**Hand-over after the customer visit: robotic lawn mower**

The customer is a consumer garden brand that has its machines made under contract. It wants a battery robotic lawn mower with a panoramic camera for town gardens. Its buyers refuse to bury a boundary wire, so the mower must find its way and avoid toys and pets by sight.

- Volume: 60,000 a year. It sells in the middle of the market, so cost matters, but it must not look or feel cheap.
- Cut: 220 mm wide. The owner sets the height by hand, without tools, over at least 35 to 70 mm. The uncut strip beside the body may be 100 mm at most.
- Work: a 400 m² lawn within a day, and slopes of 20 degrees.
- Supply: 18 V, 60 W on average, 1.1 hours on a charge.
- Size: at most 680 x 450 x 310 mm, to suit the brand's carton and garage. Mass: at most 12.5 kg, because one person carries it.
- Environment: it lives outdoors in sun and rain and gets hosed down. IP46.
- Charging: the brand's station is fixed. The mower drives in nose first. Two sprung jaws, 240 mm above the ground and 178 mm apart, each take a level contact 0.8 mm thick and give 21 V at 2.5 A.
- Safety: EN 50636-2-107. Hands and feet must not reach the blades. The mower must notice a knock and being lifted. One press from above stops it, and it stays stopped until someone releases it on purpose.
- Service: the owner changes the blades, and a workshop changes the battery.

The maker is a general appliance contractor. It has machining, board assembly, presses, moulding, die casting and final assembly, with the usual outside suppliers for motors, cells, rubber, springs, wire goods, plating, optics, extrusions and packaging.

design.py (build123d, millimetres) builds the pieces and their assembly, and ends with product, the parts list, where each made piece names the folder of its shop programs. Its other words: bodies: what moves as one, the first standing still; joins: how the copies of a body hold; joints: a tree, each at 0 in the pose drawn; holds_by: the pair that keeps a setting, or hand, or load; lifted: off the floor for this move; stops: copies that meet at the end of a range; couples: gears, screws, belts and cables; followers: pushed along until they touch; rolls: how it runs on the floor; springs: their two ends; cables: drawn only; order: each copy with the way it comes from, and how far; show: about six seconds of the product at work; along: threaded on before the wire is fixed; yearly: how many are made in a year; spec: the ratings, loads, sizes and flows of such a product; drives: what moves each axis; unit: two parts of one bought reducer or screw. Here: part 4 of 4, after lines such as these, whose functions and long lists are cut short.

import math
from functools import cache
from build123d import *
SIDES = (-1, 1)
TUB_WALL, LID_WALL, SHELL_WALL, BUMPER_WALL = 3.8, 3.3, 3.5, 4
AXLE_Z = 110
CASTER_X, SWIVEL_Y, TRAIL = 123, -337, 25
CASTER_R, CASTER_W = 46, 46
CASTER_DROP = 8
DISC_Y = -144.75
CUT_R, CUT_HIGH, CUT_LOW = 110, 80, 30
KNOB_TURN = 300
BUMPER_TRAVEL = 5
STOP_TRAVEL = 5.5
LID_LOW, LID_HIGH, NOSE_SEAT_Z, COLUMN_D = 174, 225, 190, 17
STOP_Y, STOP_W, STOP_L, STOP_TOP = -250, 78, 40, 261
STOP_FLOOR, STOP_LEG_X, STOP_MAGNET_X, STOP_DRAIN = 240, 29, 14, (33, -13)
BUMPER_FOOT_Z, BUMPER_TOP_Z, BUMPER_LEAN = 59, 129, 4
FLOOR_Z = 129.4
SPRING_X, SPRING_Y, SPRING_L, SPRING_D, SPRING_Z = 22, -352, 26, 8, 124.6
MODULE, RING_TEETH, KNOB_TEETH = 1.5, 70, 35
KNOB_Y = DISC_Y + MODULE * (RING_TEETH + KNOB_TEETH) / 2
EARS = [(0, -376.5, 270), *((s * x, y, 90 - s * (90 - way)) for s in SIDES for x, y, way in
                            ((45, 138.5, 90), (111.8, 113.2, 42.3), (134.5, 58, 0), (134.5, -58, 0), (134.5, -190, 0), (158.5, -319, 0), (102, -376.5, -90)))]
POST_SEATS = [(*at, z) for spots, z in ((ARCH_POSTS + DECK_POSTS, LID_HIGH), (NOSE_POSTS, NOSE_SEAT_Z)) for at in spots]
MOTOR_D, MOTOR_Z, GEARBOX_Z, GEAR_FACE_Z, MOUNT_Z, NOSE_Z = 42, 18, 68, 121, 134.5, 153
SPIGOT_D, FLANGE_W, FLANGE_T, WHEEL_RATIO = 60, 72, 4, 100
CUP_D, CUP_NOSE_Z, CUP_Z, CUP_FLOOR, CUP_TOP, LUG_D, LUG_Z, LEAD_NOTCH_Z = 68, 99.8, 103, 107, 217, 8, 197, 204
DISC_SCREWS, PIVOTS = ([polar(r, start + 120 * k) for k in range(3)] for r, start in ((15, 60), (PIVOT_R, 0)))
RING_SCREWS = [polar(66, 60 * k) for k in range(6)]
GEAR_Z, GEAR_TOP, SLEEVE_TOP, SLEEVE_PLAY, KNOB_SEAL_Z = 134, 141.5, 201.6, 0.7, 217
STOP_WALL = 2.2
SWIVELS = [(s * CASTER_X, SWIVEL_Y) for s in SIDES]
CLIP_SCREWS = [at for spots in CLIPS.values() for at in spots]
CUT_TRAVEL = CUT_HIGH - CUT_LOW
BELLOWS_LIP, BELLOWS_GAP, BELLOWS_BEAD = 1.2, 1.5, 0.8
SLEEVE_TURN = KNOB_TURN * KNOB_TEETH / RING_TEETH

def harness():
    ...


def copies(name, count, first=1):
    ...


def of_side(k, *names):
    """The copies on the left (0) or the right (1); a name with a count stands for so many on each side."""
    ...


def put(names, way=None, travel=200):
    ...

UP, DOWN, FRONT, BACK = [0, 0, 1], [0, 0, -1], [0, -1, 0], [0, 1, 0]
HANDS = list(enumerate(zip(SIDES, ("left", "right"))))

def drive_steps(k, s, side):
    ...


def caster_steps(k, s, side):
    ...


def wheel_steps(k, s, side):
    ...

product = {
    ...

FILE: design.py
    "joins": [
        *([copy, "Deck-1", "glue"] for copy in ("Left scoop trim-1", "Right scoop trim-1", "Dome collar-1", "Keypad-1", "Display-1")),
        *([copy, "Head face-1", "glue"] for copy in ("Window-1", "Speaker-1", "Antenna-1")),
        *([copy, "Lid-1", "press"] for copy in ("Head grommet-1", "Contact grommet-1", "Main seal-1", "Panel gasket-1")),
        *(["Lens gasket-1", module, "press"] for module in ("Fisheye camera-1", "Lidar-1")),
        ["Battery pad-1", "Battery-1", "glue"], ["Processor-1", "Computer board-1", "solder"],
        *([copy, "Control board-1", "solder"] for copy in ("Inertial sensor-1", *copies("Brake relay", 2))),
        ["Knob clip-1", "Knob-1", "clamp"], ["Knob-1", "Knob gear-1", "press"], *([copy, "Stop button-1", "glue"] for copy in copies("Stop magnet", 2)), ["Blade seal-1", "Motor cup-1", "press"],
        # The knurled inserts are melted in
        *([copy, host, "press"] for name, count, host in (("Hatch insert", 6, "Tub-1"), ("Blade insert", 3, "Cutting disc-1")) for copy in copies(name, count)),
        # The rain pins are knurled, and the tub's floor covers the bumper's magnets
        *([copy, host, "press"] for name, host in (("Rain pin", "Deck-1"), ("Bumper magnet", "Bumper-1")) for copy in copies(name, 2)),
        *([*of_side(k, a, b), how] for k in (0, 1) for a, b, how in (("Contact fin", "Contact strip", "overmould"), ("Tyre", "Wheel hub", "overmould"), ("Wheel cover", "Wheel hub", "snap"), ("Wheel seal", "Drive flange", "press"),
                                                                   ("Wheel hub", "Wheel insert", "overmould"), ("Contact terminal", "Contact strip", "clamp"), ("Rain terminal", "Rain pin", "clamp"))),
        *([f"{name}-{2 * k + n}", f"{host}-{k + 1}", "press"] for k in (0, 1) for name, n, host in (("Wheel bearing inner", 1, "Wheel shaft"), ("Wheel bearing inner", 2, "Wheel shaft"),
                                                                                                   ("Caster bearing outer", 1, "Caster wheel"), ("Caster bearing outer", 2, "Caster cap"))),
        *([f"Stem collar-{k + n}", f"{side.title()} caster stem-1", "crimp"] for k, (_, side) in HANDS for n in (1, 3)),
    ],
    "joints": [
        *({"name": f"{side} {part}", "type": "hinge", "on": "frame", "moves": f"{side} {part}", "at": [s * x, 0, AXLE_Z], "axis": [1, 0, 0]}
          for _, (s, side) in HANDS for part, x in (("wheel", MOUNT_Z), ("rotor", GEARBOX_Z))),
        *({"name": f"{side} caster", "type": "turn-slide", "on": "frame", "moves": f"{side} caster", "at": [*SWIVELS[k], FLOOR_Z], "axis": UP, "range": {"slide": [-CASTER_DROP, 0]}, "lifted": True}
          for k, (_, side) in HANDS),
        *({"name": f"{side} caster wheel", "type": "hinge", "on": f"{side} caster", "moves": f"{side} caster wheel", "at": [s * CASTER_X, SWIVEL_Y + TRAIL, CASTER_R], "axis": [1, 0, 0]} for _, (s, side) in HANDS),
        {"name": "knob", "type": "hinge", "on": "frame", "moves": "knob", "at": [0, KNOB_Y, KNOB_SEAL_Z], "axis": UP, "range": [0, KNOB_TURN], "holds_by": ["Friction washer-1", "Knob gear-1"]},
        {"name": "sleeve", "type": "hinge", "on": "frame", "moves": "sleeve", "at": [0, DISC_Y, GEAR_Z], "axis": UP, "range": [-SLEEVE_TURN, 0]},
        {"name": "height", "type": "slide", "on": "frame", "moves": "cutter", "at": [0, DISC_Y, LUG_Z], "axis": UP, "range": [-CUT_TRAVEL, 0]},
        {"name": "disc", "type": "hinge", "on": "cutter", "moves": "disc", "at": [0, DISC_Y, CUP_FLOOR], "axis": UP},
        *({"name": f"blade {k}", "type": "hinge", "on": "disc", "moves": f"blade {k}", "at": [x, DISC_Y + y, CUT_HIGH], "axis": UP} for k, (x, y) in enumerate(PIVOTS, 1)),
        {"name": "bumper", "type": "slide", "on": "frame", "moves": "bumper", "at": [0, SPRING_Y, BUMPER_TOP_Z], "axis": BACK, "range": [0, BUMPER_TRAVEL]},
        {"name": "stop button", "type": "slide", "on": "frame", "moves": "stop button", "at": [0, STOP_Y, STOP_FLOOR], "axis": DOWN, "range": [0, STOP_TRAVEL]},
    ],
    "stops": [
        *({"joint": "bumper", "at": at, "between": ["Bumper-1", "Tub-1"]} for at in (0, BUMPER_TRAVEL)),
        {"joint": "stop button", "at": 0, "between": ["Stop washer-1", "Deck-1"]}, {"joint": "stop button", "at": STOP_TRAVEL, "between": ["Stop button-1", "Deck-1"]},
        *({"joint": f"{side} caster.slide", "at": at, "between": of_side(k, name, "Caster bush")} for k, (_, side) in HANDS for at, name in ((0, "Stem collar"), (-CASTER_DROP, "Lift magnet"))),
        *({"joint": "knob", "at": at, "between": ["Height sleeve-1", "Motor cup-1"]} for at in (0, KNOB_TURN)),
    ],

    "couples": [
        *({"follows": f"{side} rotor", "drive": f"{side} wheel", "ratio": WHEEL_RATIO, "between": of_side(k, "Wheel motor rotor", "Wheel gearbox carrier"), "unit": True} for k, (_, side) in HANDS),
        {"follows": "sleeve", "drive": "knob", "ratio": -KNOB_TEETH / RING_TEETH, "between": ["Height sleeve-1", "Knob gear-1"]},
    ],
    "followers": [{"joint": "height", "between": ["Motor cup-1", "Height sleeve-1"], "toward": -1}],
    "springs": [
        *({"copy": f"Bumper spring-{k + 1}", "from": ["bumper", [s * SPRING_X, SPRING_Y - SPRING_L / 2, SPRING_Z]], "to": ["frame", [s * SPRING_X, SPRING_Y + SPRING_L / 2, SPRING_Z]]} for k, s in enumerate(SIDES)),
        {"copy": "Stop spring-1", "from": ["frame", [0, STOP_Y, STOP_FLOOR]], "to": ["stop button", [0, STOP_Y, STOP_TOP - STOP_WALL]]},
        {"copy": "Knob spring-1", "from": ["knob", [0, KNOB_Y, GEAR_TOP]], "to": ["frame", [0, KNOB_Y, LID_HIGH - LID_WALL]]},
        {"copy": "Bellows-1", "from": ["frame", [0, DISC_Y, FLOOR_Z]], "to": ["cutter", [0, DISC_Y, CUP_Z - BELLOWS_GAP]]},
    ],
    "drives": [
        *({"joint": f"{side} wheel", "by": of_side(k, "Wheel motor stator", "Wheel motor rotor"), "rated": 4.5, "peak": 9, "speed": 264} for k, (_, side) in HANDS),
        {"joint": "disc", "by": ["Blade motor stator-1", "Blade motor rotor-1"], "rated": 0.25, "peak": 0.5, "speed": 13500},
    ],
    "rolls": {"along": FRONT, "wheels": [[f"{side} {joint}", f"{name}-{k + 1}"] for k, (_, side) in HANDS for joint, name in (("wheel", "Tyre"), ("caster wheel", "Caster wheel"))]},
    # Rails. Pack: 18 V (21 V full), 15 A, by the socket in its bay, a 15 A fuse and the main switch on the control board, which the power key turns on and off.
    #   The station charges it at 21 V, 2.5 A through the two strips, a charge switch, a shunt and a diode; the pack's thermistor has a lead to the control board.
    #   Pack and station each feed the converters through a diode, so that the station alone carries the electronics, also when the pack is flat or too cold to charge.
    #   5 V 3 A from a step-down converter on the control board, for the computer board, the lidar, the panel and the motors' Hall sensors;
    #   12 V from a second one, for the gate drivers and the brake relays; 3.3 V from a regulator each on the control and the panel board, and a converter on the computer board.
    # Wheel motors (30 W, 4 A peak) and blade motor (60 W, 8 A peak): a three-phase bridge each on the control board, by one lead each with phases and Hall sensors.
    #   They brake by shorting their windings; the Hall sensors are the encoders.
    #   A relay for each wheel motor is held open while the power is on; without power it drops and shorts the three phases.
    # Stop button: each of its two magnets works a Hall sensor on the panel board, with its own closed-circuit line in the panel lead. A press or an open core clears a latch,
    #   which cuts the high sides of all three bridges until the OK key is pressed, whatever the controller does; the controller brakes with the low sides.
    # Lift and bump Hall boards: a lead each to the control board, whose inertial sensor reports a lift by the tail alone. Keypad, display and rain pins: to the panel board, and on by the panel lead, all inside the seals.
    # Both cameras, lidar, speaker and antenna: a lead each to the computer board, which the control board feeds by the link lead.
    # The power leads of the battery, and those of the charging strips and the rain pins, are single cores; every other lead carries its own return.
    "cables": harness(),
    "order": [
        put("Tub-1"), put(copies("Hatch insert", 6), DOWN, 30),
        *(step for k, (s, side) in HANDS for step in drive_steps(k, s, side)),
        put("Height sleeve-1", UP, 110),
        {"group": "cutter", "steps": [put("Motor cup-1"), put(["Blade seal-1", "Outer motor seal-1", "Inner motor seal-1"], UP, 130),
                                      put(["Blade motor stator-1", "Blade motor rotor-1"], UP, 150), put(copies("Motor screw", 3), DOWN, 40)]},
        put("@cutter", UP, 150), put("Bellows-1", DOWN, 90), put("Bellows ring-1", DOWN, 90), put(copies("Ring screw", len(RING_SCREWS)), DOWN, 90),
        put("Shield-1", DOWN, 60), put(copies("Shield screw", 3), DOWN, 70), put("Disc hub-1", DOWN, 60), put("Hub washer-1", DOWN, 40), put("Hub screw-1", DOWN, 50),
        put("Friction washer-1", UP, 110), put("Knob gear-1", UP, 110), put(["Knob spring-1", "Knob seal-1"], UP, 120),
        put(["Battery socket-1", *copies("Sensor lead clip", 4), "Harness clip-1", "Motor lead clip-1"], UP, 120), put([*copies("Socket screw", 2), *copies("Clip screw", len(CLIP_SCREWS))], UP, 120),
        put(copies("Hall board", 4), UP, 140), put(copies("Hall screw", 8), UP, 140), {"group": "controller", "steps": [put("Control board-1"), put(["Inertial sensor-1", *copies("Brake relay", 2)], UP, 20)]}, put("@controller", UP, 120), put(copies("Control screw", 4), UP, 130),
        {"group": "computer", "steps": [put("Computer board-1"), put("Processor-1", UP, 20), put("Thermal pad-1", UP, 20)]},
        put("@computer", UP, 140), put("Heat spreader-1", UP, 140), put(copies("Computer screw", 4), UP, 140),
        {"group": "head", "steps": [put("Camera bracket-1"), put(["Fisheye camera-1", "Lidar-1"], FRONT, 30), put(copies("Module screw", 4), BACK, 80), put("Lens gasket-1", FRONT, 30),
                                    {"group": "face", "steps": [put("Head face-1"), put("Window-1", FRONT, 40), put(["Speaker-1", "Antenna-1"], BACK, 50)]}, put("@face", FRONT, 60), put(copies("Face screw", 4), BACK, 80)]},
        {"group": "button", "steps": [put("Stop button-1"), put(copies("Stop magnet", 2), DOWN, 40)]},
        *({"group": f"{side} contact", "steps": [put(of_side(k, "Contact strip")), put(of_side(k, "Contact fin"), [-s, 0, 0], 40)]} for k, (s, side) in HANDS),
        {"group": "deck", "steps": [
            put("Deck-1"), put(["Left scoop trim-1", "Right scoop trim-1"], UP, 90), put(copies("Rain pin", 2), UP, 30), put("Display-1", DOWN, 80), put("Keypad-1", UP, 30),
            put(copies("Rain terminal", 2), DOWN, 40),
            put("Stop spring-1", UP, 40), put("@button", UP, 50), put(copies("Stop washer", 2), DOWN, 80), put(copies("Stop screw", 2), DOWN, 80),
            put("Panel board-1", DOWN, 80), put(copies("Panel screw", 3), DOWN, 80),
            *(put(f"@{side} contact", [s, 0, 0], 80) for _, (s, side) in HANDS), put(copies("Contact screw", 4), DOWN, 80),
            *(put(of_side(k, "Contact terminal"), [-s, 0, 0], 20) for k, (s, _) in HANDS),
            put("@head", FRONT, 120), put("Panoramic camera-1", DOWN, 110), put(copies("Bracket screw", 4), DOWN, 80), put("Dome seal-1", UP, 40), put("Dome collar-1", UP, 40)]},
        {"group": "top", "steps": [
            put("Lid-1"), put(["Panel gasket-1", "Vent seal-1"], UP, 80), put("Vent-1", UP, 80), put("Vent nut-1", DOWN, 40), put("Main seal-1", DOWN, 60),
            put("Shell-1", UP, 130), put("@deck", UP, 110), put(copies("Post seal", len(POST_SEATS)), DOWN, 130), put([*copies("Shell screw", 6), *copies("Deck screw", 6)], DOWN, 130),
            put(["Head grommet-1", "Contact grommet-1"], DOWN, 60)]},
        put("@top", UP, 160), put(copies("Lid screw", len(EARS)), DOWN, 120),
        {"group": "knob", "steps": [put("Knob-1"), put("Knob clip-1", DOWN, 20)]}, put("@knob", UP, 40),
        {"group": "bumper", "steps": [put("Bumper-1"), put([*copies("Bumper magnet", 2), *copies("Bumper spring", 2)], UP, 30)]},
        {"put": ["@bumper"], "path": [[0, 0, -4.8], [0, -6, 0], [0, 0, -90]]}, put(copies("Bumper washer", 4), DOWN, 90), put(copies("Bumper screw", 4), DOWN, 100),
        *(step for k, (s, side) in HANDS for step in caster_steps(k, s, side)),
        put("Tail cover-1", DOWN, 120), put(copies("Tail screw", 2), DOWN, 100),
        {"group": "battery", "steps": [put("Battery-1"), put("Battery pad-1", UP, 20)]},
        put("@battery", DOWN, 110), put("Battery strap-1", DOWN, 40), put(copies("Strap screw", 2), DOWN, 50),
        {"group": "hatch", "steps": [put("Hatch-1"), put("Hatch gasket-1", UP, 20)]}, put("@hatch", DOWN, 30), put(copies("Hatch screw", 6), DOWN, 40),
        *(step for k, (s, side) in HANDS for step in wheel_steps(k, s, side)),
        {"group": "disc", "steps": [put("Cutting disc-1"), put(copies("Blade insert", 3), DOWN, 20), put(copies("Blade", 3), DOWN, 20), put(copies("Blade screw", 3), DOWN, 30)]},
        put("@disc", DOWN, 100), put(copies("Disc screw", 3), DOWN, 110),
    ],
    "show": [
        {"move": {"knob": 240}, "seconds": 1.2},
        {"move": {"roll": 500, "disc": 1800}, "seconds": 2, "steady": True},
        {"move": {"bumper": BUMPER_TRAVEL, "disc": 2070}, "seconds": 0.3, "steady": True},
        {"move": {"roll": 300, "bumper": 0, "disc": 2970, "left caster.turn": 180, "right caster.turn": -180}, "seconds": 1, "steady": True},
        {"move": {"roll": 700, "disc": 4320, "left caster.turn": 0, "right caster.turn": 0}, "seconds": 1.5, "steady": True},
        {"move": {"stop button": STOP_TRAVEL}, "seconds": 0.3},
        {"move": {"stop button": 0, "knob": 0}, "seconds": 0.8},
    ],
    "spec": {"size": [600, 400, 276], "grams": 11000, "volts": 18, "watts": 60, "ip": 46, "run_hours": 1.1,
             "work": [{"drive": "knob", "by": "hand", "out": "height", "travel": CUT_TRAVEL}]},
}
